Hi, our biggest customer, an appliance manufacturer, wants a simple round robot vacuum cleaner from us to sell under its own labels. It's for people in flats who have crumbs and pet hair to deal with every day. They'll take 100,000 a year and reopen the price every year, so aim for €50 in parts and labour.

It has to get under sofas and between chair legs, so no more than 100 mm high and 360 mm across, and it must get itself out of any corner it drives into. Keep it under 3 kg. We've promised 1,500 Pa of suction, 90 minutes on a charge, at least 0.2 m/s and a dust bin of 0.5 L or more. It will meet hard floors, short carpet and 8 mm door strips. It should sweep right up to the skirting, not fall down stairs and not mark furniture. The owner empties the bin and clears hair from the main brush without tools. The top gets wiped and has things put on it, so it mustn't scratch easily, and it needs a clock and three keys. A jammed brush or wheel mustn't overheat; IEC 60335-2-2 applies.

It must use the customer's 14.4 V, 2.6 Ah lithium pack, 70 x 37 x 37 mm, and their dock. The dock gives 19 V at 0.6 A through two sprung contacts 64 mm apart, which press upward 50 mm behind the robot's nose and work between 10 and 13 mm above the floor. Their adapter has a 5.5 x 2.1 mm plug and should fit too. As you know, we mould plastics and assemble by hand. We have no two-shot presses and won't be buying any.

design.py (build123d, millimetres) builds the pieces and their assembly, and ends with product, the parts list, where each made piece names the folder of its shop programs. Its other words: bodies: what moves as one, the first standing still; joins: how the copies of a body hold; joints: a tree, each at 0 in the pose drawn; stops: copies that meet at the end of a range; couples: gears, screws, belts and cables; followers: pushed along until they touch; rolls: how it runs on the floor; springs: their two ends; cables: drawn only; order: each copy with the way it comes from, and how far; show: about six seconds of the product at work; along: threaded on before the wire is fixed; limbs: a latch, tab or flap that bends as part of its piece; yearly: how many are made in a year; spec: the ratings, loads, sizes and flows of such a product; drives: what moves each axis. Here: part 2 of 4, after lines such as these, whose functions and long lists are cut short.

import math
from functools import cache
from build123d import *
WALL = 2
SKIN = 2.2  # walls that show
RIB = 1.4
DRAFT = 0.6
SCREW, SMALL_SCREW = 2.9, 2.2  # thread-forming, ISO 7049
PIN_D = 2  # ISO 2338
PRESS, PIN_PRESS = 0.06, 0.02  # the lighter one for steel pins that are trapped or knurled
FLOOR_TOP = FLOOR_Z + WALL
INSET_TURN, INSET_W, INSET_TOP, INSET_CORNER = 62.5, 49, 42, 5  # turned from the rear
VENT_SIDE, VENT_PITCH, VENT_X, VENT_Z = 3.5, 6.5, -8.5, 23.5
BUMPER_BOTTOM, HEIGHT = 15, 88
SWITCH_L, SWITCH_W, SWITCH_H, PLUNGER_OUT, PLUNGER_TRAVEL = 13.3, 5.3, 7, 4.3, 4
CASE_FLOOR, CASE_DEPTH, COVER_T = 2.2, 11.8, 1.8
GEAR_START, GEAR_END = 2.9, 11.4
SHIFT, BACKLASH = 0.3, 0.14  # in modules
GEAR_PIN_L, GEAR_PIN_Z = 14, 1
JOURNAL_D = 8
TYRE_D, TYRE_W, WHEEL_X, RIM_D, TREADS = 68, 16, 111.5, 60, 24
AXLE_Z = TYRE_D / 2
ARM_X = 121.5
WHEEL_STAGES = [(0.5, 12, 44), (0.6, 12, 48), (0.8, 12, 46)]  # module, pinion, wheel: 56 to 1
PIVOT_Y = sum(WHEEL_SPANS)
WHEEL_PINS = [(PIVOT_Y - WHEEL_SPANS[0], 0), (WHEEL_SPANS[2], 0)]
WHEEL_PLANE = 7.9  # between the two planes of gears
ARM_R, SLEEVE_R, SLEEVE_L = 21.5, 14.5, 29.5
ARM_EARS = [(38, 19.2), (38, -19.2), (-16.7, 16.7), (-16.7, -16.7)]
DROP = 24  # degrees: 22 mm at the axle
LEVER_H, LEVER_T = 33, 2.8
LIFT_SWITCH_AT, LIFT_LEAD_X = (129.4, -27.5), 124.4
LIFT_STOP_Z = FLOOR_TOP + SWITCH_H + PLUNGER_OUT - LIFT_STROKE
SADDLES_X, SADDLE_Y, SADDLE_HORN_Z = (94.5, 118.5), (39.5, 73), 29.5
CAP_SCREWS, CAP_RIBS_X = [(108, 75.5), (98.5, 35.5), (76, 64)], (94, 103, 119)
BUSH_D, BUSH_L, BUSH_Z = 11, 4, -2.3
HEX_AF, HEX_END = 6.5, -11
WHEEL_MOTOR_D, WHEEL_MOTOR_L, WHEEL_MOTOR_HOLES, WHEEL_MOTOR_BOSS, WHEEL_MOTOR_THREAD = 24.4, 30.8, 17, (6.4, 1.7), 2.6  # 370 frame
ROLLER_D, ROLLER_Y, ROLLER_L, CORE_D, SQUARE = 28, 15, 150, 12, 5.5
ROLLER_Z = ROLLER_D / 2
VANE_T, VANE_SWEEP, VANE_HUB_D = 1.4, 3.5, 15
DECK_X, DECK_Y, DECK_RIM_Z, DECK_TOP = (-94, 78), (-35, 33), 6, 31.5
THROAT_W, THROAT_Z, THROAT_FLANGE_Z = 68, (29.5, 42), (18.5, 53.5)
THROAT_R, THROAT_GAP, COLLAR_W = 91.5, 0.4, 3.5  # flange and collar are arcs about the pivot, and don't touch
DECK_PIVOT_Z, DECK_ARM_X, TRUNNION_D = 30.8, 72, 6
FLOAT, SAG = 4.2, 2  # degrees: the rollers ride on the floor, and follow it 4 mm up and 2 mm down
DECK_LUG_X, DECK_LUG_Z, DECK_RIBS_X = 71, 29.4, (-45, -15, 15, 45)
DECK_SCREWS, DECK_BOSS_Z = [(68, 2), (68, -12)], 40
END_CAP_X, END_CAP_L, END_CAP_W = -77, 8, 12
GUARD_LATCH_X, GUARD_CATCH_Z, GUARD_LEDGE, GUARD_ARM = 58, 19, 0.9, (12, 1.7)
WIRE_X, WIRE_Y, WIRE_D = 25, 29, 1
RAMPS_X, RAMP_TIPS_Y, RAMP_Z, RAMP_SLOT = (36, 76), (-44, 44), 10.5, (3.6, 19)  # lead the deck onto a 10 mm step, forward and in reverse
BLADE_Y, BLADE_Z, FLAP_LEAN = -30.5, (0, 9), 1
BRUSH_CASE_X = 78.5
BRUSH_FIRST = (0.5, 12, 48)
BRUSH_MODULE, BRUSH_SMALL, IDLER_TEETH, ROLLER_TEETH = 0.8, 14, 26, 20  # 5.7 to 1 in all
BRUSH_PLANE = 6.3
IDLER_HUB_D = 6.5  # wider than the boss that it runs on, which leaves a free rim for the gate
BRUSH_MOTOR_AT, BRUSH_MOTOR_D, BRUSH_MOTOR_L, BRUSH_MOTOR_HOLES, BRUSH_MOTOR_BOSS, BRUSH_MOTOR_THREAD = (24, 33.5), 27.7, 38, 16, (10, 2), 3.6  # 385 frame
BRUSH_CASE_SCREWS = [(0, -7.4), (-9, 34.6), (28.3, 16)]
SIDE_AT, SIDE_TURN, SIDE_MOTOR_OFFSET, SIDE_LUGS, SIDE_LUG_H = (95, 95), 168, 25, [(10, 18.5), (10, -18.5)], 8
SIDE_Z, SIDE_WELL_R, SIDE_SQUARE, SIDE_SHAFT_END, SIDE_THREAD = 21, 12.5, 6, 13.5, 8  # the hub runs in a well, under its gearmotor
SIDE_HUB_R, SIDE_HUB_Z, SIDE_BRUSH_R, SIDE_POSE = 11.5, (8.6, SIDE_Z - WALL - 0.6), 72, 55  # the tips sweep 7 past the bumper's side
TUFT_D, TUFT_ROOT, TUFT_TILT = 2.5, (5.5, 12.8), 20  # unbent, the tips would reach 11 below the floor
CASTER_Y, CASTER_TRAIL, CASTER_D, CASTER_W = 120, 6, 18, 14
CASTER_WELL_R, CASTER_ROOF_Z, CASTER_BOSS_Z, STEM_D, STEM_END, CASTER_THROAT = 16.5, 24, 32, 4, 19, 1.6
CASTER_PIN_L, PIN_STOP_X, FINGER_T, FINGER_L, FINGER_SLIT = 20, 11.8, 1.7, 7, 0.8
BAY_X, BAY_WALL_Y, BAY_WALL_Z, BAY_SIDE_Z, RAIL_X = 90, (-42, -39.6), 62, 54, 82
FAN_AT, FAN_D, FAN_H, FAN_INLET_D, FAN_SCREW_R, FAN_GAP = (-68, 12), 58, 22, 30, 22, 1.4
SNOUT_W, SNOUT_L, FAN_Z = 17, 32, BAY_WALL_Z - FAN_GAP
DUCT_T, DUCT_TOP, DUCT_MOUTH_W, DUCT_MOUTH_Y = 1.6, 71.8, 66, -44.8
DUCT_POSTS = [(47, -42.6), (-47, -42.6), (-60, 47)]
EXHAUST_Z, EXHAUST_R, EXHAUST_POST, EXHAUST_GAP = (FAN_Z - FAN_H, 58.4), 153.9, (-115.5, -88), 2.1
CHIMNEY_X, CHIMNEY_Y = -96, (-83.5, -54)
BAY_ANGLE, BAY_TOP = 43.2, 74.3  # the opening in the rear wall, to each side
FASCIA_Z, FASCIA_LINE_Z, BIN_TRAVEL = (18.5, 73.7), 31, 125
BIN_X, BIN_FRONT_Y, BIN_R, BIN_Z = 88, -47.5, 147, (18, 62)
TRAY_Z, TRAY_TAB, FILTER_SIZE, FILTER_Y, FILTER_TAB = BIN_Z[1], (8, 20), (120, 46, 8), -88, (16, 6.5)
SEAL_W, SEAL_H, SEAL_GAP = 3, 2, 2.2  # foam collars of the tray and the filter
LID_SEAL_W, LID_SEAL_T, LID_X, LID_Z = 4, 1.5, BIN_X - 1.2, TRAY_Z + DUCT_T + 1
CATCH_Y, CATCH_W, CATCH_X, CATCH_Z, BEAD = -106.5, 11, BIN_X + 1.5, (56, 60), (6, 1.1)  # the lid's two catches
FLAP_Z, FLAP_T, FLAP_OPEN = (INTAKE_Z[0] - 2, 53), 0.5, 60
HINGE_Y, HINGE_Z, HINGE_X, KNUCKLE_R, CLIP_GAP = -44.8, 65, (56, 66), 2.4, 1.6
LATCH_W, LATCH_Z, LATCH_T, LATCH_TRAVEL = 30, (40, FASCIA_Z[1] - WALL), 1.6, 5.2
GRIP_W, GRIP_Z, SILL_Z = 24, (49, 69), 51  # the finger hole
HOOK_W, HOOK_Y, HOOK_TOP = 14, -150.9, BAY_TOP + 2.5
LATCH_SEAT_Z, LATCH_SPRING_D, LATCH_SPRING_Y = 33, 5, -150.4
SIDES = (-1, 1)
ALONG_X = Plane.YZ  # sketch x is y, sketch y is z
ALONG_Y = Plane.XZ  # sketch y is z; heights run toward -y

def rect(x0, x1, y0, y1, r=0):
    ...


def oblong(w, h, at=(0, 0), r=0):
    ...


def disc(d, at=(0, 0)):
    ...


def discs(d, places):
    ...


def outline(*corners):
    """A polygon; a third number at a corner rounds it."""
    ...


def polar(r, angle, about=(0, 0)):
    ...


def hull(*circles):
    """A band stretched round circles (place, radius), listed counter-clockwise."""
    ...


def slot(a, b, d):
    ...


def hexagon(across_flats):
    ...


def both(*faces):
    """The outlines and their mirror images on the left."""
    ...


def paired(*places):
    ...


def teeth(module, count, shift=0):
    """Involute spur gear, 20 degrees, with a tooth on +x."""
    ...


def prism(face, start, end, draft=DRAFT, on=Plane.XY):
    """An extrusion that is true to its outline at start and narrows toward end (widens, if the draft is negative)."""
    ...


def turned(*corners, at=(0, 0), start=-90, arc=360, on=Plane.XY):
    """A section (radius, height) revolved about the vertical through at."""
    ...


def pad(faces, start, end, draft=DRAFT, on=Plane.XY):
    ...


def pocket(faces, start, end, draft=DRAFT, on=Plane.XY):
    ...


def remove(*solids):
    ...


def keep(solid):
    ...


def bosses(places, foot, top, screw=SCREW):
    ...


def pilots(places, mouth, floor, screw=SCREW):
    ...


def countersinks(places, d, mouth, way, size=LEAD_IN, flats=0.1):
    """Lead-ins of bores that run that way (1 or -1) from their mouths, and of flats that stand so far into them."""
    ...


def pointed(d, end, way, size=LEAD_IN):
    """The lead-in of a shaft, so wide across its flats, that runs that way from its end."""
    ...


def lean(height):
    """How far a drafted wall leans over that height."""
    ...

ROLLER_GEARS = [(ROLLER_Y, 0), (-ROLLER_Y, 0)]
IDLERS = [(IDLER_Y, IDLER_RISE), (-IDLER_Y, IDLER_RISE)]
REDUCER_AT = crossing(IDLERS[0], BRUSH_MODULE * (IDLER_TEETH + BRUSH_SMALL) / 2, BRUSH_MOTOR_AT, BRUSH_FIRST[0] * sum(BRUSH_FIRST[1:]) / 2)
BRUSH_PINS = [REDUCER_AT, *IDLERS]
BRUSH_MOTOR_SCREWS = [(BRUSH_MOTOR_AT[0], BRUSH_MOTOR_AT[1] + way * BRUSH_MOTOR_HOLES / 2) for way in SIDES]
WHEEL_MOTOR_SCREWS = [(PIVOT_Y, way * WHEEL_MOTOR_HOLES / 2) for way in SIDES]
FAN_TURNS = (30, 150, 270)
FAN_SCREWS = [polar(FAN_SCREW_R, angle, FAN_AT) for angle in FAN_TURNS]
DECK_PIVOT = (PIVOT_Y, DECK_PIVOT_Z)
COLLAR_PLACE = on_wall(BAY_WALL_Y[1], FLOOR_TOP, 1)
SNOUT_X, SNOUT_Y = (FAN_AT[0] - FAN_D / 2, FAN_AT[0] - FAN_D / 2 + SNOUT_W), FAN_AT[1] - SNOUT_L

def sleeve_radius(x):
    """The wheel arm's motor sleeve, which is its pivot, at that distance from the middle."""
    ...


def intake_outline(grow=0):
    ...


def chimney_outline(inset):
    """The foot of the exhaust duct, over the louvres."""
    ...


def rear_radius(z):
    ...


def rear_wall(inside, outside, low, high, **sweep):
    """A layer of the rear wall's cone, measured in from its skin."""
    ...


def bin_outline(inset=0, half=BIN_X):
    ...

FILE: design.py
def bin_outside():
    return prism(bin_outline(), BIN_Z[1], BIN_Z[0])


@cache
def make_bin():
    top, nose = HINGE_Z + HINGE_Y - BIN_FRONT_Y - 0.05, HINGE_Y + KNUCKLE_R
    knuckle = outline((BIN_FRONT_Y - 1, 53), (BIN_FRONT_Y, 53), (nose - 0.2, 58), (nose, top), (BIN_FRONT_Y + 0.3, top, KNUCKLE_R + 0.1), (BIN_FRONT_Y + 0.2, BIN_Z[1]), (BIN_FRONT_Y - 1, BIN_Z[1]))
    with BuildPart() as box:
        add(bin_outside())
        for side in SIDES:
            add(prism(knuckle, side * (HINGE_X[0] - 1), side * (HINGE_X[1] + 1), 0, ALONG_X) & prism(rect(side * HINGE_X[0], side * HINGE_X[1], -60, -30), top, 50))
            pocket(disc(PIN_D - PIN_PRESS, (HINGE_Y, HINGE_Z)), side * (HINGE_X[1] - GEAR_PIN_L / 2), side * BIN_X, 0, ALONG_X)
        pocket(bin_outline(WALL), BIN_Z[1], BIN_Z[0] + WALL)
        pad(both(oblong(2 * BEAD[1], BEAD[0], (BIN_X, CATCH_Y))), BIN_Z[1], CATCH_Z[1], 0)  # the lid's catches take these
        pad(intake_outline(4) - intake_outline(2), -BIN_FRONT_Y + 1, -BIN_FRONT_Y - 2.5, DRAFT, ALONG_Y)  # only this bead presses into the gasket, by a third
        pocket(intake_outline(), -BIN_FRONT_Y - 1, -BIN_FRONT_Y + 4, 0, ALONG_Y)
    return box.part


@cache
def make_intake_flap():
    """Glued along its top edge; the suction lifts it, and it falls shut when the fan stops."""
    with BuildPart() as flap:
        pad(rect(-THROAT_W / 2 - 2, THROAT_W / 2 + 2, *FLAP_Z, 2), 0, FLAP_T, 0)
    return flap.part


def latch_layer(depth, thickness=30):
    """A layer that follows the fascia's skin, so far inside its inner face."""
    return rear_wall(SKIN + depth + thickness, SKIN + depth, 0, HEIGHT)


def hook_slot():
    return rect(-HOOK_W / 2 - 0.3, HOOK_W / 2 + 0.3, HOOK_Y + 0.15, SKIN - rear_radius(FASCIA_Z[1]))


@cache
def make_fascia():
    (low, high), half = FASCIA_Z, BAY_ANGLE - 0.25
    sweep, skin = {"start": -90 - half, "arc": 2 * half}, rear_radius
    latch_x = LATCH_W / 2 + 0.25
    with BuildPart() as fascia:
        add(turned((BIN_R - 1, low), (skin(low), low + 0.3), (skin(high), high - 0.3), (BIN_R + 0.5, high), (BIN_R + 0.5, high - RIB), (skin(high) - SKIN, high - WALL), (skin(low) - SKIN, low + WALL), (BIN_R - 1, low + RIB), **sweep))
        remove(turned((skin(FASCIA_LINE_Z) + 0.3, FASCIA_LINE_Z - 0.6), (skin(FASCIA_LINE_Z) + 0.3, FASCIA_LINE_Z + 0.6), (skin(FASCIA_LINE_Z) - 0.3, FASCIA_LINE_Z), start=90))

        # Ribs that are welded to the bin; the latch's guides, spring seat and finger hole, and the slot that backs its hook
        inside = rear_wall(30, 1, low + 1, high - 1)
        ribs = both(*(rect(x - 0.7, x + 0.7, low, BIN_Z[1] - 1) for x in (45, 80)), rect(latch_x, latch_x + RIB, LATCH_SEAT_Z - RIB, high), rect(2.8, 4.2, LATCH_SEAT_Z - 0.5, LATCH_Z[0] - LATCH_TRAVEL - 0.1))
        ribs.append(rect(-latch_x - 0.5, latch_x + 0.5, LATCH_SEAT_Z - RIB, LATCH_SEAT_Z))
        add([(prism(rib, BIN_R + 1, 170, -DRAFT, ALONG_Y) + prism(rib, BIN_R + 1, 110, DRAFT, ALONG_Y)) & inside for rib in ribs])
        pocket(bin_outline(-0.4), BIN_Z[1] - 0.5, 80, 0)
        remove(bin_outside())
        pocket(disc(2 * BIN_R - 4), 0, 80, 0)
        pocket(rect(-GRIP_W / 2, GRIP_W / 2, *GRIP_Z, 3), 150, 165, 0, ALONG_Y)
        pocket(hook_slot(), high - WALL, 80, 0)
    return fascia.part


@cache
def make_latch():
    """A frame that slides between the fascia and the bin. A fingertip presses its sill down, and pulls on the lip behind the sill."""
    (low, high), half, hook = LATCH_Z, LATCH_W / 2, HOOK_W / 2
    opening = rect(3 - half, half - 3, SILL_Z + LATCH_T + 2.4, high - LATCH_T - 0.6, 2)
    rails = both(rect(half - LATCH_T - 0.2, half, low, high))
    bars = [rect(0.5 - half, half - 0.5, z, z + LATCH_T) for z in (SILL_Z, high - LATCH_T)]
    barb = outline((-160, high - 1), (HOOK_Y, high - 1), (HOOK_Y, FASCIA_Z[1]), (HOOK_Y - HOOK_TOP + FASCIA_Z[1], HOOK_TOP), (-160, HOOK_TOP))
    with BuildPart() as latch:
        pad(rect(-half, half, low, high) - opening, BIN_R + 4, 160, 0, ALONG_Y)
        remove(latch_layer(0.15 + LATCH_T))
        pad(rails, 154, BIN_R - 0.2, DRAFT, ALONG_Y)
        pad([*bars, *both(rect(2.8, 4.2, low, SILL_Z + 0.5))], 154.5, BIN_R + 0.5, DRAFT, ALONG_Y)
        pad(barb, -hook, hook, 0, ALONG_X)
        pocket(both(rect(0.8, hook - LATCH_T, high, HOOK_TOP + 1)), 145, 153.1, 0, ALONG_Y)
        keep(latch_layer(0.15))
    return latch.part


@cache
def make_filter_tray():
    width, length, depth = FILTER_SIZE
    at, top = (0, FILTER_Y), TRAY_Z + DUCT_T
    seat = top - depth - 0.6
    with BuildPart() as tray:
        pad([bin_outline(), oblong(2 * (BIN_X + TRAY_TAB[0]), TRAY_TAB[1], at, 4)], TRAY_Z, top, 0)
        pad(bin_outline(WALL + SEAL_GAP) - bin_outline(WALL + SEAL_GAP + RIB), TRAY_Z, TRAY_Z - SEAL_H - 3)
        pad(oblong(width + 2 * SEAL_GAP + 3.4, length + 2 * SEAL_GAP + 3.4, at, SEAL_GAP + 3.7), TRAY_Z, seat - RIB)
        pocket(oblong(width + 2 * SEAL_GAP, length + 2 * SEAL_GAP, at, SEAL_GAP + 2), seat, top + 1, -DRAFT)
        pocket([oblong(width / 4 - 3, length - 6, (k * (width / 4 - 1), FILTER_Y), 1.5) for k in (-1.5, -0.5, 0.5, 1.5)], seat - 3, seat + 1, 0)
    return tray.part


@cache
def make_bin_seal():
    with BuildPart() as seal:
        rim = bin_outline(WALL + SEAL_GAP - SEAL_W)
        pad(rim.fillet_2d(1, rim.vertices()) - bin_outline(WALL + SEAL_GAP), 0, SEAL_H, 0)
    return seal.part


@cache
def make_filter_seal():
    width, length, _ = FILTER_SIZE
    with BuildPart() as seal:
        pad(oblong(width + 2 * SEAL_W, length + 2 * SEAL_W, r=SEAL_W + 2) - oblong(width, length, r=2), 0, SEAL_H, 0)
    return seal.part


@cache
def make_lid_seal():
    with BuildPart() as seal:
        pad(bin_outline() - bin_outline(LID_SEAL_W) - oblong(DUCT_MOUTH_W, 20, (0, BIN_FRONT_Y)), 0, LID_SEAL_T, 0)
    return seal.part


def catch_gaps():
    """They part the lid's catches from its wall."""
    return [prism(face, CATCH_Z[0] - 1, DUCT_TOP) for face in both(rect(LID_X - 0.35, BIN_X + 0.4, CATCH_Y - CATCH_W / 2 - 0.5, CATCH_Y + CATCH_W / 2 + 0.5))]


def catch_window():
    return rect(CATCH_Y - BEAD[0] / 2 - 0.4, CATCH_Y + BEAD[0] / 2 + 0.4, CATCH_Z[1] - 0.1, BIN_Z[1] + 0.5)


def hinge_eye():
    """Open to the front, so that a lid forced past its stop springs off its pins and doesn't break."""
    return (disc(PIN_D + 0.2, (HINGE_Y, HINGE_Z)) + oblong(3, CLIP_GAP, (HINGE_Y + 1.5, HINGE_Z))).face()


@cache
def make_bin_lid():
    low, top, tip = LID_Z, DUCT_TOP + DUCT_T, CATCH_Z[0]
    ear = hull(((HINGE_Y, HINGE_Z), KNUCKLE_R), ((BIN_FRONT_Y - 0.4, HINGE_Z + 3.2), 0.8))
    catch = outline((BIN_X + 0.2, tip + 2.6), (CATCH_X - 0.2, tip), (CATCH_X + 2.4, tip), (CATCH_X + 2.4, tip + 1.2), (CATCH_X, tip + 1.8), (CATCH_X, top, 1), (LID_X - 1, top), (LID_X - 1, DUCT_TOP), (BIN_X + 0.2, DUCT_TOP))
    with BuildPart() as lid:
        pad(bin_outline(0, LID_X), low, top)
        pad(both(catch), -CATCH_Y - CATCH_W / 2, -CATCH_Y + CATCH_W / 2, 0, ALONG_Y)
        remove(*catch_gaps())
        for side in SIDES:
            pad(ear, side * (HINGE_X[1] + 0.3), side * (HINGE_X[1] + GEAR_PIN_L / 2 + 0.3), 0, ALONG_X)
            pocket(hinge_eye(), side * HINGE_X[1], side * BIN_X, 0, ALONG_X)
            pocket(catch_window(), side * BIN_X, side * (CATCH_X + 1), 0, ALONG_X)
        pocket(bin_outline(DUCT_T, LID_X), low, DUCT_TOP)
        pocket(rect(-DUCT_MOUTH_W / 2, DUCT_MOUTH_W / 2, BIN_FRONT_Y + 2, BIN_FRONT_Y - 4), low, DUCT_TOP)
        pad(both(oblong(RIB, FILTER_SIZE[1] + 6, (45, FILTER_Y))), DUCT_TOP, TRAY_Z + DUCT_T)
    return lid.part


@cache
def make_mesh_filter():
    with BuildPart() as mesh:
        pad(oblong(*FILTER_SIZE[:2], r=2), 0, 0.6, 0)
    return mesh.part


@cache
def make_hepa_filter():
    width, length, depth = FILTER_SIZE
    pleats = 28
    pitch = (width - 4) / pleats
    crest = [(2 - width / 2 + k * pitch / 2, 0.4 + (depth - 2) * (k % 2)) for k in range(2 * pleats + 1)]
    end, top = width / 2, depth + FILTER_TAB[1]
    tab = outline((end - 1.2, depth), (end, depth), (end, top - 1.2), (end + 4, top - 1.2), (end + 4, top), (end - 1.2, top))
    with BuildPart() as hepa:
        pad(both(tab), -FILTER_TAB[0] / 2, FILTER_TAB[0] / 2, 0, ALONG_Y)
        pad(oblong(width, length, r=2) - oblong(width - 4, length - 4), 0, depth, 0)
        pad(outline(*crest, *((x, z + 1.2) for x, z in crest[::-1])), 2 - length / 2, length / 2 - 2, 0, ALONG_Y)
    return hepa.part


# ---------------------------------------------------------------- gears


def gear_wheel(module, count, low, high, hub_d, shift=-SHIFT):
    """A toothed rim on a thin web."""
    pad(teeth(module, count, shift), low, high, 0)
    dish, web = disc(module * (count - 8)) - disc(hub_d), (high - low - 1.6) / 2
    pocket(dish, low, low + web, 0)
    pocket(dish, high - web, high, 0)


def pin_bore():
    pocket(disc(PIN_D + 0.06), GEAR_START, GEAR_END + 1, -DRAFT)


def shaft_flat(d):
    return (disc(d) & rect(-d, d / 2 - 0.4, -d, d)).face()


def motor_pinion(module, count, shaft_d, width):
    with BuildPart() as pinion:
        pad(teeth(module, count, SHIFT), GEAR_START, GEAR_START + width, 0)
        pocket(shaft_flat(shaft_d - PRESS), 0, CASE_DEPTH, 0)
        countersinks([(0, 0)], shaft_d, GEAR_START, 1, 0.3, 0.5)
    return pinion.part


@cache
def make_wheel_pinion():
    return motor_pinion(*WHEEL_STAGES[0][:2], 2, WHEEL_PLANE - GEAR_START - 0.3)


@cache
def make_brush_pinion():
    return motor_pinion(*BRUSH_FIRST[:2], 2.3, BRUSH_PLANE - GEAR_START - 0.2)


@cache
def make_first_gear():
    with BuildPart() as gear:
        gear_wheel(*WHEEL_STAGES[0][::2], GEAR_START + 1, WHEEL_PLANE - 0.4, 9)
        pad(disc(8.4), GEAR_START, GEAR_START + 1, 0)
        pad(teeth(*WHEEL_STAGES[1][:2], SHIFT), WHEEL_PLANE - 0.4, GEAR_END, 0)
        pin_bore()
    return gear.part


@cache
def make_second_gear():
    with BuildPart() as gear:
        gear_wheel(*WHEEL_STAGES[1][::2], WHEEL_PLANE + 0.2, GEAR_END - 0.2, 12)
        pad(disc(5), GEAR_END - 0.2, GEAR_END, 0)
        pad(teeth(*WHEEL_STAGES[2][:2], SHIFT), GEAR_START, WHEEL_PLANE + 0.2, 0)
        pin_bore()
    return gear.part


@cache
def make_axle_gear():
    with BuildPart() as gear:
        gear_wheel(*WHEEL_STAGES[2][::2], GEAR_START + 0.2, WHEEL_PLANE - 0.2, 10)
        pad(disc(10), GEAR_START, GEAR_START + 0.2, 0)
        pad(disc(JOURNAL_D - 0.1), GEAR_START, BUSH_Z - 0.3, 0)
        pad(hexagon(HEX_AF), BUSH_Z - 0.3, HEX_END)
        pad(disc(8.4), WHEEL_PLANE - 0.2, GEAR_END)
        pad(disc(6), GEAR_END, CASE_DEPTH + COVER_T + 0.4, 0)
        pocket(disc(3.6), CASE_DEPTH + COVER_T + 0.4, 0)
        pilots([(0, 0)], HEX_END, -1.5)
        pointed(HEX_AF, HEX_END, 1)
        pointed(6, CASE_DEPTH + COVER_T + 0.4, -1)
    return gear.part


@cache
def make_reduction_gear():
    with BuildPart() as gear:
        gear_wheel(*BRUSH_FIRST[::2], GEAR_START + 0.3, BRUSH_PLANE - 0.3, 13.6)
        pad(disc(8.4), GEAR_START, GEAR_START + 0.3, 0)
        pad(teeth(BRUSH_MODULE, BRUSH_SMALL), BRUSH_PLANE - 0.3, GEAR_END, 0)
        pin_bore()
    return gear.part


@cache
def make_idler_gear():
    with BuildPart() as gear:
        gear_wheel(BRUSH_MODULE, IDLER_TEETH, BRUSH_PLANE + 0.2, GEAR_END - 0.2, IDLER_HUB_D, 0)
        pad(disc(IDLER_HUB_D), BRUSH_PLANE + 0.2, GEAR_START)
        pad(disc(4.4), GEAR_END - 0.2, GEAR_END, 0)
        pin_bore()
    return gear.part


@cache
def make_roller_gear():
    collar_end = ROLLER_L / 2 + 0.5 - BRUSH_CASE_X
    with BuildPart() as gear:
        pad(teeth(BRUSH_MODULE, ROLLER_TEETH), BRUSH_PLANE + 0.2, GEAR_END, 0)
        pad(disc(JOURNAL_D - 0.1), BRUSH_PLANE + 0.2, collar_end)
        pad(oblong(SQUARE - 0.1, SQUARE - 0.1, r=0.6), collar_end, collar_end - 6)
        pad(disc(6), GEAR_END, CASE_DEPTH + COVER_T + 0.4, 0)
        pocket(disc(3.6), CASE_DEPTH + COVER_T + 0.4, collar_end + 1.5)
        pocket(disc(2), collar_end - 6, collar_end)
        pointed(SQUARE - 0.1, collar_end - 6, 1)
        pointed(6, CASE_DEPTH + COVER_T + 0.4, -1)
    return gear.part


# ---------------------------------------------------------------- wheel modules


def gear_cover(shape, screws, pins, journals, lips, motor, pinion_top):
    """A plate with lips that enter the case, blind seats for the pins and journals, and a collar that keeps the pinion on its shaft."""
    outer = CASE_DEPTH + COVER_T
    pad([shape(0), *discs(5.4, screws)], CASE_DEPTH, outer, 0)
    pad([face for zone in lips for face in ((shape(1.75) - shape(2.95)) & zone).faces()], CASE_DEPTH, CASE_DEPTH - 1.2, 0)
    pad(discs(5, pins) + discs(9, journals), outer, outer + 2.5, 0)
    pad(discs(4.4, pins), CASE_DEPTH, GEAR_END + 0.2, 0)
    pad(disc(5.6, motor) - disc(3.2, motor), CASE_DEPTH, pinion_top + 0.5)
    pocket(discs(PIN_D + 0.12, pins), GEAR_END, GEAR_PIN_Z + GEAR_PIN_L + 0.1, 0)
    pocket(discs(6.15, journals), GEAR_END, outer + 0.7, 0)
    countersinks(pins, PIN_D + 0.12, GEAR_END + 0.2, 1)
    countersinks(journals, 6.15, CASE_DEPTH, 1)
    pocket(discs(SMALL_SCREW + 0.4, screws), GEAR_END, outer + 1, 0)


def arm_outline(inset):
    return hull(((0, 0), ARM_R - inset), ((PIVOT_Y, 0), SLEEVE_R + 0.3 - inset))


@cache
def make_right_arm():
    pivot, stop = (PIVOT_Y, 0), LIFT_STOP_Z - AXLE_Z
    finger = Pos(PIVOT_Y, 0) * Rot(0, 0, -DROP) * Pos(-PIVOT_Y, 0) * outline((LIFT_SWITCH_AT[1] - 4.5, stop), (-14, stop), (-14, stop + 4), (LIFT_SWITCH_AT[1] - 4.5, stop + 2.4))
    horn = (3.5, -1.6), (1.5, -1), (1.5, 0.6), (2.3, 2.6), (2.3, 3.6), (-0.5, 3.6), (-1.5, 1), (-1.5, -4), (-3.5, -7)  # takes the spring's hook
    lever = outline((PIVOT_Y - 9, SLEEVE_R), (PIVOT_Y + 7, SLEEVE_R - 2.4), *((PIVOT_Y + u, LEVER_H + v) for u, v in horn))
    with BuildPart() as arm:
        pad([finger, *discs(5.6, ARM_EARS)], CASE_DEPTH, 0)
        pad(lever, CASE_DEPTH, CASE_DEPTH - LEVER_T, 0)
        pad(arm_outline(0), CASE_DEPTH, 0)
        pocket(arm_outline(1.6), CASE_DEPTH, CASE_FLOOR)
        pad([*discs(4.6, WHEEL_PINS), disc(BUSH_D + 2)], CASE_FLOOR, GEAR_START - 0.2, 0)
        pad(disc(2 * SLEEVE_R, pivot), 0, -SLEEVE_L)
        pad(disc(BUSH_D + 4), 0, BUSH_Z, 0)
        pocket(disc(WHEEL_MOTOR_D + 0.4, pivot), 0, -SLEEVE_L, -DRAFT)
        pocket(disc(BUSH_D - PRESS), BUSH_Z - 1, BUSH_Z + BUSH_L, 0)
        pocket(disc(JOURNAL_D + 0.5), 0, GEAR_START, 0)  # leaves a shoulder for the bush
        countersinks([(0, 0)], BUSH_D - PRESS, BUSH_Z, 1)
        countersinks([pivot], WHEEL_MOTOR_D + 0.4 + 2 * lean(SLEEVE_L), -SLEEVE_L, 1)
        pocket(discs(PIN_D - PIN_PRESS, WHEEL_PINS), GEAR_PIN_Z, GEAR_START, 0)
        pocket([disc(WHEEL_MOTOR_BOSS[0] + 0.1, pivot), *discs(3.2, WHEEL_MOTOR_SCREWS)], 0, GEAR_START, 0)
        pilots(ARM_EARS, CASE_DEPTH, 1.6, SMALL_SCREW)
    return arm.part


@cache
def make_left_arm():
    with BuildPart() as arm:
        add(make_right_arm())
        mirror(about=Plane.XZ, mode=Mode.REPLACE)
    return arm.part


@cache
def make_arm_cover():
    with BuildPart() as cover:
        gear_cover(arm_outline, ARM_EARS, WHEEL_PINS, [(0, 0)], [oblong(200, 100)], (PIVOT_Y, 0), WHEEL_PLANE - 0.3)
        pad(disc(5, (PIVOT_Y, 0)), CASE_DEPTH + COVER_T, CASE_DEPTH + COVER_T + 0.4, 0)
    return cover.part


@cache
def make_right_cap():
    inboard, outboard = SADDLES_X[0] - 2.5, ARM_X - 0.3
    arch = lambda more: turned((0, inboard - 1), (sleeve_radius(inboard - 1) + more, inboard - 1), (sleeve_radius(ARM_X) + more, ARM_X), (0, ARM_X), at=(PIVOT_Y, AXLE_Z), on=ALONG_X)
    plate = outline((94.5, 31.5, 2), (102.2, 31.5, 2), (102.2, 39), (outboard, 39), (outboard, 74), (112, 80), (DECK_ARM_X + 0.4, 80, 4), (DECK_ARM_X + 0.4, 49), (80, 49), (80, 70), (inboard, 70), (inboard, 39), (94.5, 39))
    with BuildPart() as cap:
        add(arch(WALL + 0.2) & prism(rect(inboard, outboard, 0, 100), AXLE_Z + WALL, 60))
        add([arch(WALL + 3) & prism(oblong(RIB + 0.2, 60, (x, PIVOT_Y)), AXLE_Z + WALL, 60) for x in CAP_RIBS_X])
        pad(plate, AXLE_Z, AXLE_Z + WALL, 0)
        pad(rect(DECK_ARM_X + 3, 100, 71, 72.6), AXLE_Z + WALL, AXLE_Z + 5)
        remove(arch(0.2))
        pocket(discs(SCREW + 0.5, CAP_SCREWS), AXLE_Z - 1, AXLE_Z + 4, 0)
    return cap.part


@cache
def make_left_cap():
    with BuildPart() as cap:
        add(make_right_cap())
        mirror(about=Plane.YZ, mode=Mode.REPLACE)
    return cap.part


WHEEL_MIDDLE = WHEEL_X - ARM_X


def rim_outside():
    r, half = RIM_D / 2, TYRE_W / 2
    return turned((0, WHEEL_MIDDLE - half), (r - 0.3, WHEEL_MIDDLE - half), (r, WHEEL_MIDDLE), (r - 0.3, WHEEL_MIDDLE + half), (0, WHEEL_MIDDLE + half))

@cache
def make_wheel():
    inboard, outboard, web = WHEEL_MIDDLE - TYRE_W / 2, WHEEL_MIDDLE + TYRE_W / 2, HEX_END - WALL
    with BuildPart() as wheel:
        add(rim_outside())
        pocket(disc(RIM_D - 4), outboard, HEX_END)
        pocket(disc(RIM_D - 4), inboard, web)
        pad(disc(12), HEX_END, BUSH_Z - 0.3)
        pad([Rot(0, 0, 60 * k) * rect(5, RIM_D / 2 - 1.5, -0.7, 0.7) for k in range(6)], web, inboard + 1)
        pad(disc(11.4) - disc(8.4), web, inboard + 1)
        pocket(hexagon(HEX_AF + 0.06), BUSH_Z - 0.3, HEX_END)
        countersinks([(0, 0)], 7.6, BUSH_Z - 0.3, -1, 0.3, 0.7)
        pocket(disc(SCREW + 0.4), web - 1, HEX_END + 1, 0)
    return wheel.part


@cache
def make_tyre():
    r, half = TYRE_D / 2, TYRE_W / 2
    with BuildPart() as tyre:
        add(turned((RIM_D / 2 - 1, WHEEL_MIDDLE - half), (r - 0.2, WHEEL_MIDDLE - half, 1), (r, WHEEL_MIDDLE), (r - 0.2, WHEEL_MIDDLE + half, 1), (RIM_D / 2 - 1, WHEEL_MIDDLE + half)))
        remove(rim_outside())
        for way in SIDES:
            grooves = [Rot(0, 0, (k + 0.5 + way / 4) * 360 / TREADS) * rect(r - 1.6, r + 2, -1.4, 1.4) for k in range(TREADS)]
            pocket(grooves, WHEEL_MIDDLE + way * (half + 0.5), WHEEL_MIDDLE + way * 0.6, 1)
    return tyre.part


@cache
def make_bush():
    with BuildPart() as bush:
        pad(disc(BUSH_D) - disc(JOURNAL_D), 0, BUSH_L, 0)
        chamfer(bush.edges().filter_by(GeomType.CIRCLE), 0.3)
    return bush.part


def motor_can(d, length, boss, holes, thread, depth, shaft_d):
    pad(disc(d), 0, -length, 0)
    pad(disc(boss[0]), 0, boss[1], 0)
    pad(disc(8), -length, -length - 2, 0)
    pocket(discs(thread, [(0, way * holes / 2) for way in SIDES]), 0, -depth, 0)
    pocket(disc(d - 8), -5.5, 2 - length, 0)  # between the magnets
    pocket(disc(shaft_d + 0.1), 3, -length - 8, 0)


def motor_shaft(d, tail, tip, can_d, length):
    pad(disc(can_d - 8.8), -6, 6 - length, 0)  # armature
    pad(disc(6), 6 - length, 2.5 - length, 0)  # commutator
    pad(disc(d), tail, GEAR_START - 0.2, 0)
    pad(shaft_flat(d), GEAR_START - 0.2, tip, 0)
    pointed(d, tip, -1, 0.3)


@cache
def make_wheel_motor():
    with BuildPart() as motor:
        pad(disc(22), -WHEEL_MOTOR_L - 2, -WHEEL_MOTOR_L - 3.6, 0)  # Hall board
        pad(oblong(3, 13, (-9, 0)), -WHEEL_MOTOR_L - 3.6, -WHEEL_MOTOR_L - 8, 0)  # its socket
        motor_can(WHEEL_MOTOR_D, WHEEL_MOTOR_L, WHEEL_MOTOR_BOSS, WHEEL_MOTOR_HOLES, 3, WHEEL_MOTOR_THREAD, 2)
    return motor.part


@cache
def make_wheel_rotor():
    with BuildPart() as rotor:
        motor_shaft(2, -WHEEL_MOTOR_L - 7, WHEEL_PLANE, WHEEL_MOTOR_D, WHEEL_MOTOR_L)
        pad(disc(13), -WHEEL_MOTOR_L - 4.4, -WHEEL_MOTOR_L - 7, 0)  # encoder magnet
    return rotor.part


@cache
def make_switch():
    with BuildPart() as switch:
        pad(oblong(SWITCH_L, SWITCH_W), 0, SWITCH_H, 0)
        pocket(disc(2.1), 0.8, SWITCH_H, 0)
    return switch.part


@cache
def make_plunger():
    with BuildPart() as plunger:
        pad(disc(2), 0.8 + PLUNGER_TRAVEL, SWITCH_H + PLUNGER_OUT, 0)
    return plunger.part


# ---------------------------------------------------------------- brush deck


def deck_section(inset, bottom):
    back, front, top = DECK_Y[0] + inset, DECK_Y[1] - inset, DECK_TOP - inset
    return outline((back, bottom), (front, bottom), (front - 0.2, top, 15 - inset), (back + 0.3, top, 4 - inset))


def throat_section(inset, bottom):
    top = THROAT_Z[1] + WALL - inset
    return outline((DECK_Y[0] + 1, bottom), (16 - inset, bottom), (16 - inset, DECK_TOP - 1 - inset * 0.4), (1 - inset * 0.4, top, 6), (DECK_Y[0] + 1, top))


def throat_y(z, inset=0):
    """Where the arc of the throat's face lies at that height."""
    return PIVOT_Y - math.sqrt((THROAT_R - inset) ** 2 - (z - DECK_PIVOT_Z) ** 2)


@cache
def make_deck():
    (left, right), (back, front) = DECK_X, DECK_Y
    across = lambda section, x0, x1, foot: prism(section, -120, 120, 0, ALONG_X) & prism(rect(x0, x1, -60, 80), foot, 70)
    arm = outline((front - 1.5, DECK_RIM_Z), (front + 0.5, DECK_RIM_Z), (front + 1, 18), (PIVOT_Y + 3, DECK_PIVOT_Z - 4, 2), (PIVOT_Y + 3, DECK_PIVOT_Z + 3, 2), (front - 9, DECK_TOP - 2.4))
    half, (foot, head) = THROAT_W / 2, THROAT_FLANGE_Z
    flange = (disc(2 * THROAT_R, DECK_PIVOT) & rect(back - 3, back + 5, foot, head)) + outline((back - 0.1, DECK_RIM_Z), (back + 1, DECK_RIM_Z), (back + 1, foot), (throat_y(foot), foot))
    with BuildPart() as deck:
        add(across(deck_section(0, DECK_RIM_Z), left, right, DECK_RIM_Z))
        add(across(throat_section(0, 25), -half - WALL, half + WALL, 25))
        add(prism(flange, -60, 60, 0, ALONG_X) & prism(rect(-half - 6, half + 6, back - 4, back + 3.4), DECK_RIM_Z, head + 1))
        for side in SIDES:
            add(across(arm, side * (DECK_ARM_X - 3), side * DECK_ARM_X, DECK_PIVOT_Z) + (prism(arm, -120, 120, 0, ALONG_X) & prism(rect(side * (DECK_ARM_X - 3), side * DECK_ARM_X, 0, 80), DECK_PIVOT_Z, 0)))
            pad(disc(TRUNNION_D, (PIVOT_Y, DECK_PIVOT_Z)), side * (DECK_ARM_X - 1), side * (DECK_ARM_X + 4), 0, ALONG_X)
        pad(both(rect(DECK_LUG_X - 3, DECK_LUG_X + 3, back + 1.5, BAY_WALL_Y[0])), DECK_LUG_Z, DECK_LUG_Z + 2.6, 0)
        pad(both(rect(DECK_LUG_X - 3, DECK_LUG_X + 3, back + 1.5, back - 0.6)), DECK_LUG_Z, DECK_RIM_Z)
        add([prism(deck_section(-1, DECK_RIM_Z), -120, 120, 0, ALONG_X) & prism(rect(x - 0.8, x + 0.8, 10, 40), DECK_RIM_Z, 40) for x in DECK_RIBS_X])
        bosses(DECK_SCREWS, DECK_TOP - 1, DECK_BOSS_Z)
        remove(across(deck_section(WALL, DECK_RIM_Z), left + WALL, right - WALL, DECK_RIM_Z))
        remove(across(throat_section(WALL, 20), -half, half, DECK_RIM_Z))
        pocket(rect(-half, half, back - 3, back + 5), DECK_RIM_Z, THROAT_Z[1] - 0.5)

        # Forks for the rollers' end caps and for the gear case's collars; ledges for the guard's latches
        add(prism(oblong(WALL, 90, (END_CAP_X - END_CAP_L + 2, 0)), DECK_TOP, DECK_RIM_Z + 2) & prism(deck_section(1, 0), -120, 120, 0, ALONG_X))
        pocket([oblong(6, END_CAP_W + 0.3, (END_CAP_X - END_CAP_L + 2, y)) for y, _ in ROLLER_GEARS], ROLLER_Z + END_CAP_W / 2 + 0.05, 0, -DRAFT)
        for y, _ in ROLLER_GEARS:
            pocket(hull(((y, -2), 6.5), ((y, ROLLER_Z), 6.1)), right - 4, right + 1, 0, ALONG_X)
        pad(both(rect(GUARD_LATCH_X - 3.5, GUARD_LATCH_X + 3.5, front - 1, front + GUARD_LEDGE), rect(GUARD_LATCH_X - 3.5, GUARD_LATCH_X + 3.5, back + 1, back - GUARD_LEDGE)), DECK_RIM_Z, GUARD_CATCH_Z)
        pilots(DECK_SCREWS, DECK_BOSS_Z, DECK_TOP - 0.6)
    return deck.part


WIRE_HOLES = paired((WIRE_X, WIRE_Y), (WIRE_X, BLADE_Y - 1.7))


def guard_rib(section, x0, x1):
    """A section drawn across the guard, with draft on its ends."""
    return prism(section, -120, 120, 0, ALONG_X) & prism(rect(x0, x1, -60, 60), DECK_RIM_Z - WALL, 40)


def hook_windows(top):
    windows = [rect(GUARD_LATCH_X - 3.6, GUARD_LATCH_X + 3.6, edge - way * 1.6, edge + way * (GUARD_LEDGE + 0.3)) for edge, way in zip(DECK_Y, SIDES)]
    return [prism(face, DECK_RIM_Z - WALL, top) for face in both(*windows)]


@cache
def make_guard():
    (left, right), (back, front) = DECK_X, DECK_Y
    low, opening, flap = DECK_RIM_Z - WALL, ROLLER_L / 2 + 0.5, THROAT_W / 2 - 0.3
    cap_end, knee, (arm_w, arm_t) = END_CAP_X - END_CAP_L, THROAT_FLANGE_Z[0], GUARD_ARM
    with BuildPart() as guard:
        pad(outline((back, low + 1.2), (back + 1.2, low), (front - 2, low), (front, low + 1.2), (front, DECK_RIM_Z), (back, DECK_RIM_Z)), left, right, 0, ALONG_X)
        pocket(rect(-flap, flap, back - 1, back + FLAP_LEAN + 0.3), low, DECK_RIM_Z, 0)
        arc = (disc(2 * THROAT_R, DECK_PIVOT) - disc(2 * (THROAT_R - 1.6), DECK_PIVOT)) & rect(back - 3, back + 5, knee, THROAT_Z[0])
        add(guard_rib(arc + outline((back + FLAP_LEAN + 0.3, low), (back + FLAP_LEAN + 2.1, low), (throat_y(knee, 1.6), knee), (throat_y(knee), knee)), -flap, flap))  # closes the throat's lower half
        pad([rect(-opening, opening, BLADE_Y - RIB, BLADE_Y), rect(0.2 - flap, flap - 0.2, BLADE_Y - 2.4, BLADE_Y - 0.5)], DECK_RIM_Z, BLADE_Z[1])
        pad([oblong(RIB, 10, (cap_end + 5, y)) for y, _ in ROLLER_GEARS], DECK_RIM_Z, ROLLER_Z - END_CAP_W / 2 - 0.05, 0)
        pad([oblong(WALL, 10, (cap_end - 1.2, y)) for y, _ in ROLLER_GEARS], DECK_RIM_Z, ROLLER_Z + 3)
        for edge, tip, way in zip(DECK_Y, RAMP_TIPS_Y, SIDES):
            face, barb = edge + way * (GUARD_LEDGE + 0.05), edge - way * 0.08
            outer = face + way * arm_t
            ramp = outline((edge - way * 2, low), (outer, low), (tip, RAMP_Z - 0.4), (tip, RAMP_Z), (edge + way * 0.4, RAMP_Z), (edge + way * 0.3, DECK_RIM_Z), (edge - way * 2, DECK_RIM_Z))
            add([guard_rib(ramp, side * (x - 0.8), side * (x + 0.8)) for x in RAMPS_X for side in SIDES])
            pad(both(rect(GUARD_LATCH_X - arm_w / 2 - 2, GUARD_LATCH_X + arm_w / 2 + 2, edge - way * 3, outer)), low, DECK_RIM_Z, 0)
            pad(both(rect(GUARD_LATCH_X - arm_w / 2, GUARD_LATCH_X + arm_w / 2, face, outer)), DECK_RIM_Z, GUARD_CATCH_Z + 3.5)
            hook = outline((face + way * 0.5, GUARD_CATCH_Z - 0.5), (barb, GUARD_CATCH_Z + 0.75), (barb, GUARD_CATCH_Z + 1.1), (face + way * 0.5, GUARD_CATCH_Z + 3.5))  # 0.8 deep, and ramped both ways: a pull frees it
            for side in SIDES:
                pad(hook, side * (GUARD_LATCH_X - 3), side * (GUARD_LATCH_X + 3), 0, ALONG_X)
        remove(*hook_windows(GUARD_CATCH_Z - 0.3))
        pocket(outline((-opening, BLADE_Y), (opening, BLADE_Y), (opening, 27, 3), (-opening, 27, 3)), low, DECK_RIM_Z, 0)
        pad(discs(3.2, WIRE_HOLES), DECK_RIM_Z, DECK_RIM_Z + 2.5, 0)
        pocket(discs(WIRE_D + 0.08, WIRE_HOLES), low, DECK_RIM_Z + 3, 0)
        pocket([slot((x, y), (x, y - math.copysign(2.6, y)), WIRE_D + 0.2) for x, y in WIRE_HOLES], low, low + 1.6, 0)
    return guard.part


GUARD_WIRE_SPAN, GUARD_WIRE_LEG, GUARD_WIRE_BEND = WIRE_Y - BLADE_Y + 1.7, 4, 1


@cache
def make_guard_wire():
    with BuildPart() as wire:
        with BuildLine(Plane.YZ) as path:
            FilletPolyline((0, GUARD_WIRE_LEG), (0, 0), (GUARD_WIRE_SPAN, 0), (GUARD_WIRE_SPAN, GUARD_WIRE_LEG), radius=GUARD_WIRE_BEND)
        with BuildSketch(Plane.XY.offset(GUARD_WIRE_LEG)):
            Circle(WIRE_D / 2)
        sweep(path=path.line)
    return wire.part


@cache
def make_floor_blade():
    with BuildPart() as blade:
        pad(rect(-ROLLER_L / 2, ROLLER_L / 2, *BLADE_Z), 0, 1, 0)
        pocket(both(rect(WIRE_X - 1.5, WIRE_X + 1.5, 0, 5.6)), 0, 1, 0)
    return blade.part


@cache
def make_throat_collar():
    """Glued round the intake in the bay's wall. The deck's flange passes it without touching, so that the deck falls by its own weight."""
    with BuildPart() as collar:
        pad(intake_outline(COLLAR_W), 0, -8)
        pocket(intake_outline(), 0, -8, -DRAFT)
        remove(COLLAR_PLACE.inverse() * prism(disc(2 * (THROAT_R + THROAT_GAP), DECK_PIVOT), -THROAT_W, THROAT_W, 0, ALONG_X))
    return collar.part


def brush_case_outline(inset):
    circles = (ROLLER_GEARS[1], 11.2), (ROLLER_GEARS[0], 11.2), (BRUSH_MOTOR_AT, 13.5), (REDUCER_AT, 14.7), (IDLERS[1], 13.8)
    return hull(*((at, r - inset) for at, r in circles))


BRUSH_CASE = Plane((BRUSH_CASE_X, 0, ROLLER_Z), x_dir=(0, 1, 0), z_dir=(1, 0, 0))
FOOT_V, FOOT_T = DECK_BOSS_Z - ROLLER_Z, 2.4
FOOT_PLANE = BRUSH_CASE.location.inverse() * Plane.XY


@cache
def make_brush_case():
    collar_end, reach = ROLLER_L / 2 + 0.5 - BRUSH_CASE_X, DECK_SCREWS[0][0] - 4.5 - BRUSH_CASE_X
    foot = rect(DECK_SCREWS[1][1] - 5.5, DECK_SCREWS[0][1] + 5.5, FOOT_V - 0.1, FOOT_V + FOOT_T + 0.1)
    with BuildPart() as case:
        pad(brush_case_outline(0), CASE_DEPTH, 0)
        pocket(brush_case_outline(1.6), CASE_DEPTH, CASE_FLOOR)
        bosses(BRUSH_CASE_SCREWS, CASE_FLOOR, CASE_DEPTH, SMALL_SCREW)
        pad(discs(4.6, BRUSH_PINS), CASE_FLOOR, GEAR_START - 0.2, 0)
        pocket(discs(PIN_D - PIN_PRESS, BRUSH_PINS), GEAR_PIN_Z, GEAR_START, 0)
        pad(discs(12, ROLLER_GEARS), 0, collar_end, 0)
        pad(discs(11, ROLLER_GEARS), CASE_FLOOR, BRUSH_PLANE)
        pad([foot, rect(-5.7, -4.3, FOOT_V + 1, FOOT_V + 8)], 0, reach)
        pocket(discs(JOURNAL_D + 0.05, ROLLER_GEARS), BRUSH_PLANE, collar_end)
        pocket([disc(BRUSH_MOTOR_BOSS[0] + 0.1, BRUSH_MOTOR_AT), *discs(2.7, BRUSH_MOTOR_SCREWS)], 0, GEAR_START, 0)
        countersinks([BRUSH_MOTOR_AT], BRUSH_MOTOR_BOSS[0] + 0.1, 0, 1, 0.3)
        countersinks(ROLLER_GEARS, JOURNAL_D + 0.05, BRUSH_PLANE, -1, 0.3)
        pocket(discs(SCREW + 0.4, DECK_SCREWS), DECK_BOSS_Z - 1, DECK_BOSS_Z + 4, 0, FOOT_PLANE)
        pilots(BRUSH_CASE_SCREWS, CASE_DEPTH, CASE_FLOOR, SMALL_SCREW)
    return case.part


@cache
def make_brush_cover():
    with BuildPart() as cover:
        gear_cover(brush_case_outline, BRUSH_CASE_SCREWS, BRUSH_PINS, ROLLER_GEARS, [*both(rect(3.8, 9, -12, -8)), rect(18, 40, 28, 50)], BRUSH_MOTOR_AT, BRUSH_PLANE - 0.2)
    return cover.part


@cache
def make_brush_motor():
    with BuildPart() as motor:
        motor_can(BRUSH_MOTOR_D, BRUSH_MOTOR_L, BRUSH_MOTOR_BOSS, BRUSH_MOTOR_HOLES, 2.5, BRUSH_MOTOR_THREAD, 2.3)
        pad([oblong(2.8, 0.5, (0, way * 10)) for way in SIDES], -BRUSH_MOTOR_L, -BRUSH_MOTOR_L - 3.5, 0)
    return motor.part


@cache
def make_brush_rotor():
    with BuildPart() as rotor:
        motor_shaft(2.3, -BRUSH_MOTOR_L - 2, BRUSH_PLANE + 1, BRUSH_MOTOR_D, BRUSH_MOTOR_L)
    return rotor.part


@cache
def make_roller_core():
    with BuildPart() as core:
        pad(disc(CORE_D) - oblong(SQUARE + 0.1, SQUARE + 0.1), -ROLLER_L / 2, ROLLER_L / 2, 0)
    return core.part


VANE_END = ROLLER_L / 2 - 1


def vane_chevron(half_thickness):
    """Seen from the tip: across, then along the roller."""
    line = [(-VANE_SWEEP, -VANE_END), (VANE_SWEEP, 0), (-VANE_SWEEP, VANE_END)]
    return outline(*((u - half_thickness, v) for u, v in line), *((u + half_thickness, v) for u, v in line[::-1]))


@cache
def make_roller_vanes():
    with BuildPart() as vanes:
        add([Rot(0, 0, 90 * k) * prism(vane_chevron(VANE_T / 2), CORE_D / 2 - 1.3, ROLLER_D / 2 + 1, DRAFT, ALONG_Y) for k in range(4)])
        keep(prism(disc(ROLLER_D), -ROLLER_L, ROLLER_L, 0))
        for x in (-WIRE_X, WIRE_X):
            pocket(disc(2 * ROLLER_D), x - 2, x + 2, 0)  # gaps for the guard's wires
        pad(disc(VANE_HUB_D), -VANE_END - 0.5, VANE_END + 0.5, 0)
        pocket(disc(CORE_D), -ROLLER_L, ROLLER_L, 0)
    return vanes.part


@cache
def make_roller_plug():
    with BuildPart() as plug:
        pad(disc(CORE_D), 0, -1.6, 0)
        pad(oblong(SQUARE + 0.1 + PRESS, SQUARE + 0.1 + PRESS, r=0.6), 0, 5, 0)
        pad(disc(5), -1.6, -6.6, 0)
        pocket(disc(2.6), 5, -1)
        pointed(SQUARE + 0.1 + PRESS, 5, -1)
        pointed(5, -6.6, 1)
    return plug.part


@cache
def make_end_cap():
    with BuildPart() as cap:
        pad(oblong(END_CAP_W, END_CAP_W, r=1.5), 0, -END_CAP_L)
        pocket(disc(5.2), 0, -5, 0)
        countersinks([(0, 0)], 5.2, 0, -1)
        pocket(oblong(END_CAP_W - 2.8, END_CAP_W - 2.8, r=0.6) - disc(7.2), -END_CAP_L, -4, 0)
    return cap.part


# ---------------------------------------------------------------- fan and duct


def duct_outline(inset):
    half = DUCT_MOUTH_W / 2 + DUCT_T
    corners = ((-half + 4, DUCT_MOUTH_Y + 4), 4), ((half - 4, DUCT_MOUTH_Y + 4), 4), ((half - 8, -28), 8), (FAN_AT, 27)
    return hull(*((at, r - inset) for at, r in corners))


@cache
def make_duct():
    low, floor, half = BAY_WALL_Z, BAY_WALL_Z + DUCT_T, DUCT_MOUTH_W / 2
    stop_y, throat_top = -20, THROAT_Z[1] + WALL
    stop_z = throat_top + (PIVOT_Y - stop_y) * math.tan(math.radians(FLOAT)) + 0.12
    ears = [hull((DUCT_POSTS[0], 4.5), ((30, -36), 6)), hull((DUCT_POSTS[1], 4.5), ((-36, -30), 8)), hull((DUCT_POSTS[2], 4.5), ((-64, 28), 9))]
    with BuildPart() as duct:
        pad(duct_outline(0), low, DUCT_TOP)
        pad(ears, low, floor, 0)
        for end in (DUCT_TOP, low - 2):
            pad(rect(-half - 3, half + 3, DUCT_MOUTH_Y, DUCT_MOUTH_Y + WALL), low, end)
        pocket(duct_outline(DUCT_T), DUCT_TOP, floor)
        pocket(rect(-half + 1, half - 1, DUCT_MOUTH_Y - 1, DUCT_MOUTH_Y + 4), DUCT_TOP, floor)
        pad(discs(5.6, FAN_SCREWS), low, low - FAN_GAP, 0)
        pad([slot(at, polar(1.5, turn, at), 5.6) for at, turn in zip(FAN_SCREWS, FAN_TURNS)], floor, DUCT_TOP)  # keep the fan's screws out of the air path
        pad(oblong(24, 1.6, (0, stop_y)), low, stop_z)  # the deck's upper stop
        pocket([disc(FAN_INLET_D, FAN_AT), *discs(SCREW + 0.5, DUCT_POSTS)], low - 2, floor + 1, 0)
        pocket(discs(3.45, FAN_SCREWS), DUCT_TOP, low - 2)
    return duct.part


@cache
def make_duct_lid():
    with BuildPart() as lid:
        pad([duct_outline(0), rect(-DUCT_MOUTH_W / 2 - 3, DUCT_MOUTH_W / 2 + 3, DUCT_MOUTH_Y, DUCT_MOUTH_Y + WALL)], DUCT_TOP, DUCT_TOP + DUCT_T, 0)
        pad((duct_outline(DUCT_T + 0.15) - duct_outline(DUCT_T + 1.2)) & rect(-120, 60, DUCT_MOUTH_Y + 6, 60), DUCT_TOP, DUCT_TOP - 1.2, 0)
        pocket(discs(9.5, FAN_SCREWS), DUCT_TOP, DUCT_TOP - 2, 0)
        pocket(discs(3.2, FAN_SCREWS), DUCT_TOP - 1, DUCT_TOP + 3, 0)
    return lid.part


def exhaust_outline(inset=0):
    """From the fan's snout, between the tyre and the bin's corner, to the chimney."""
    (left, right), mouth, (back, front) = SNOUT_X, SNOUT_Y - EXHAUST_GAP, CHIMNEY_Y
    plan = outline((left, mouth), (left, -31.5), (left + 31.5 + front, front), (-200, front), (-200, back), (CHIMNEY_X, back), (CHIMNEY_X, CHIMNEY_X - right - 36), (right, -36), (right, mouth))
    plan = (plan & disc(2 * EXHAUST_R)).face()
    return Face(plan.outer_wire().offset_2d(-inset, Kind.INTERSECTION)) if inset else plan


@cache
def make_exhaust_duct():
    """It stands on the floor's louvres, and is notched for the three holes of the vent inset."""
    (low, top), mouth = EXHAUST_Z, SNOUT_Y - EXHAUST_GAP
    with BuildPart() as duct:
        pad(exhaust_outline(), low, top)
        pad(chimney_outline(0), low, FLOOR_TOP)
        pad(slot(EXHAUST_POST, (EXHAUST_POST[0], CHIMNEY_Y[0]), 8), low, low + DUCT_T, 0)
        pocket([exhaust_outline(RIB), rect(SNOUT_X[0] + RIB, SNOUT_X[1] - RIB, mouth - 4, mouth + 1)], top, low + DUCT_T)
        pocket(chimney_outline(RIB + 0.1), FLOOR_TOP, low + DUCT_T)
        pocket(Rot(0, 0, -INSET_TURN) * oblong(2 * VENT_PITCH + VENT_SIDE - 0.5, 3.5, (VENT_X + 0.6, 1 - EXHAUST_R)), FLOOR_TOP, VENT_Z + VENT_SIDE)
        remove(turned((150.3, FLOOR_TOP), (156, FLOOR_TOP), (156, FLOOR_TOP + 2.8), start=90))  # follows the dish
        pocket(disc(SCREW + 0.5, EXHAUST_POST), low - 1, low + 3, 0)
    return duct.part


@cache
def make_exhaust_lid():
    top = EXHAUST_Z[1]
    with BuildPart() as lid:
        pad(exhaust_outline(lean(top - EXHAUST_Z[0])), top, top + RIB, 0)
        pad((exhaust_outline(RIB + 0.15) - exhaust_outline(RIB + 1.2)) & rect(-200, 0, -200, SNOUT_Y - 8), top, top - 1.2, 0)
    return lid.part


@cache
def make_fan():
    r = FAN_D / 2
    with BuildPart() as fan:
        pad([disc(FAN_D), rect(-r, SNOUT_W - r, 0, -SNOUT_L)], 0, -FAN_H, 0)
        pocket([disc(FAN_D - 4), rect(WALL - r, SNOUT_W - WALL - r, 0, -SNOUT_L - 1)], -5, -FAN_H + WALL, 0)
        pocket(disc(FAN_INLET_D), 0, -6, 0)
        pad(disc(20), -FAN_H + WALL, -FAN_H + 9, 0)  # stator
        pocket(disc(3.1), -FAN_H + WALL, -FAN_H + 10, 0)
        pocket(discs(3, [(x - FAN_AT[0], y - FAN_AT[1]) for x, y in FAN_SCREWS]), 0, -4.5, 0)
    return fan.part


@cache
def make_impeller():
    low = -FAN_H + WALL + 0.8
    with BuildPart() as impeller:
        pad(disc(48), low, low + 1.2, 0)
        pad([Rot(0, 0, 40 * k) * Pos(18, 0) * Rot(0, 0, 35) * oblong(11, 1) for k in range(9)], low, -6, 0)
        pad(disc(23), low, -FAN_H + 11, 0)
        pocket(disc(21), low, -FAN_H + 9.6, 0)
        pad(disc(3), -FAN_H + WALL + 0.1, -FAN_H + 10, 0)
    return impeller.part


FAN_GASKET_T, EXHAUST_GASKET_T, BIN_GASKET_T = 2, 3, 5


def gasket(outer, inner, thickness):
    with BuildPart() as foam:
        pad(outer - inner, 0, thickness, 0)
    return foam.part


@cache
def make_fan_gasket():
    return gasket(disc(FAN_INLET_D + 8), disc(FAN_INLET_D), FAN_GASKET_T)


@cache
def make_duct_gasket():
    half, floor = DUCT_MOUTH_W / 2 - 1, BAY_WALL_Z + DUCT_T
    return gasket(rect(-half - 4, half + 4, floor - 4, DUCT_TOP + 3.6, 2), rect(-half, half, floor, DUCT_TOP - 0.4, 1), 4)


@cache
def make_exhaust_gasket():
    (left, right), (low, top) = SNOUT_X, EXHAUST_Z
    return gasket(rect(left - 0.5, right + 1, low, top + 2.2, 1), rect(left + WALL, right - WALL, low + 2.4, top - 1, 1), EXHAUST_GASKET_T)


@cache
def make_bin_gasket():
    return gasket(intake_outline(7), intake_outline(), BIN_GASKET_T)


# ---------------------------------------------------------------- side brushes, caster, floor


@cache
def make_side_motor():
    motor = (SIDE_MOTOR_OFFSET, 0)
    with BuildPart() as unit:
        pad(hull(((0, 0), 11.5), (motor, 16.5)), 0, 12, 0)
        pad(slot(*SIDE_LUGS, 7), SIDE_LUG_H, SIDE_LUG_H + WALL, 0)
        pad(disc(32, motor), 12, 30, 0)
        pad(disc(8, motor), 30, 32, 0)
        pad(disc(12), 0, -WALL, 0)
        pocket(disc(JOURNAL_D + 0.7), -WALL, 8, 0)
        pocket(discs(SCREW + 0.4, SIDE_LUGS), 0, 12, 0)
    return unit.part


@cache
def make_side_output():
    end = SIDE_SHAFT_END - SIDE_Z
    with BuildPart() as shaft:
        pad(disc(JOURNAL_D + 0.6), -WALL - 0.4, 7.9, 0)
        pad(oblong(SIDE_SQUARE, SIDE_SQUARE), -WALL - 0.4, end, 0)
        pocket(disc(3), end, end + SIDE_THREAD, 0)
        pointed(SIDE_SQUARE, end, 1)
    return shaft.part


def tuft_plane(r, z, tilt):
    """Across a tuft that runs outward along x and so steeply down."""
    return Plane((r, 0, z), x_dir=(0, 1, 0), z_dir=(math.cos(math.radians(tilt)), 0, -math.sin(math.radians(tilt))))


TUFT_SOCKET = tuft_plane(*TUFT_ROOT, TUFT_TILT)


def side_hub():
    """As it is moulded: a cone that rides over a step's edge."""
    (low, top), r = SIDE_HUB_Z, SIDE_HUB_R
    add(turned((0, low), (7, low), (r, low + 3.2), (r - 0.1, top), (0, top), start=90))
    pocket(disc(2 * r - 3.4) - disc(11.2), top, TUFT_ROOT[1] + 2.4)
    pocket((disc(2 * r - 3.6) - disc(11.4) - oblong(2 * r, TUFT_D + 2.2)).faces()[:], TUFT_ROOT[1] + 2.4, low + 3.6, 0)
    pocket(oblong(SIDE_SQUARE + 0.1, SIDE_SQUARE + 0.1), SIDE_SHAFT_END, top, 0)
    pocket(disc(6.6), low, SIDE_SHAFT_END - 1.5, 0)
    pocket(disc(3.2), low, top, 0)


@cache
def make_side_brush():
    r = TUFT_D / 2
    with BuildPart() as brush:
        side_hub()
        remove(*(Rot(0, 0, turn) * turned((0, -0.6 * r), (r, 0), (r, 10), (0, 10), on=TUFT_SOCKET) for turn in (0, 180)))  # drilled
    return brush.part


@cache
def make_tuft():
    neck = TUFT_SOCKET.offset(8)
    sections = [(neck, TUFT_D - 0.04, TUFT_D - 0.04), (tuft_plane(32, 4.2, 13), 4.5, 1.8), (tuft_plane(52, 1.3, 4), 7, 1.3), (tuft_plane(SIDE_BRUSH_R, 0.5, 0), 9, 1)]
    with BuildPart() as tuft:
        for plane, width, height in sections:
            with BuildSketch(plane):
                Ellipse(width / 2, height / 2)
        loft()
        pad(disc(TUFT_D - 0.04), 0, 8, 0, TUFT_SOCKET)
    return tuft.part


FINGER_Y, BARB_Y = PIN_D / 2 - CASTER_TRAIL, CASTER_THROAT - PIN_D / 2 - CASTER_TRAIL
BARB_Z, FINGER_ROOT_Z = CASTER_D / 2 - math.sqrt((PIN_D / 2) ** 2 - (BARB_Y + CASTER_TRAIL) ** 2), CASTER_D / 2 + FINGER_L


def caster_seat():
    """Open below, and solid behind and above, where a step loads it."""
    y, z, back = -CASTER_TRAIL, CASTER_D / 2, -CASTER_TRAIL - PIN_D / 2
    throat = outline((back, z), (back - lean(1), z - 1), (y - 1.5, z - 3), (y + 1.5, z - 3), (BARB_Y, BARB_Z), (y, z))
    return (disc(PIN_D, (y, z)) + throat).face()


def caster_slit(side):
    """Makes a barbed finger of the seat's front side, so that the roller and its pin pull out for cleaning."""
    back = FINGER_Y - FINGER_SLIT
    slit = outline((back, BARB_Z), (FINGER_Y, BARB_Z), (FINGER_Y, FINGER_ROOT_Z, 0.35), (back, FINGER_ROOT_Z, 0.35))
    return prism(slit, side * CASTER_W / 2, side * (PIN_STOP_X + 2), -DRAFT, ALONG_X)
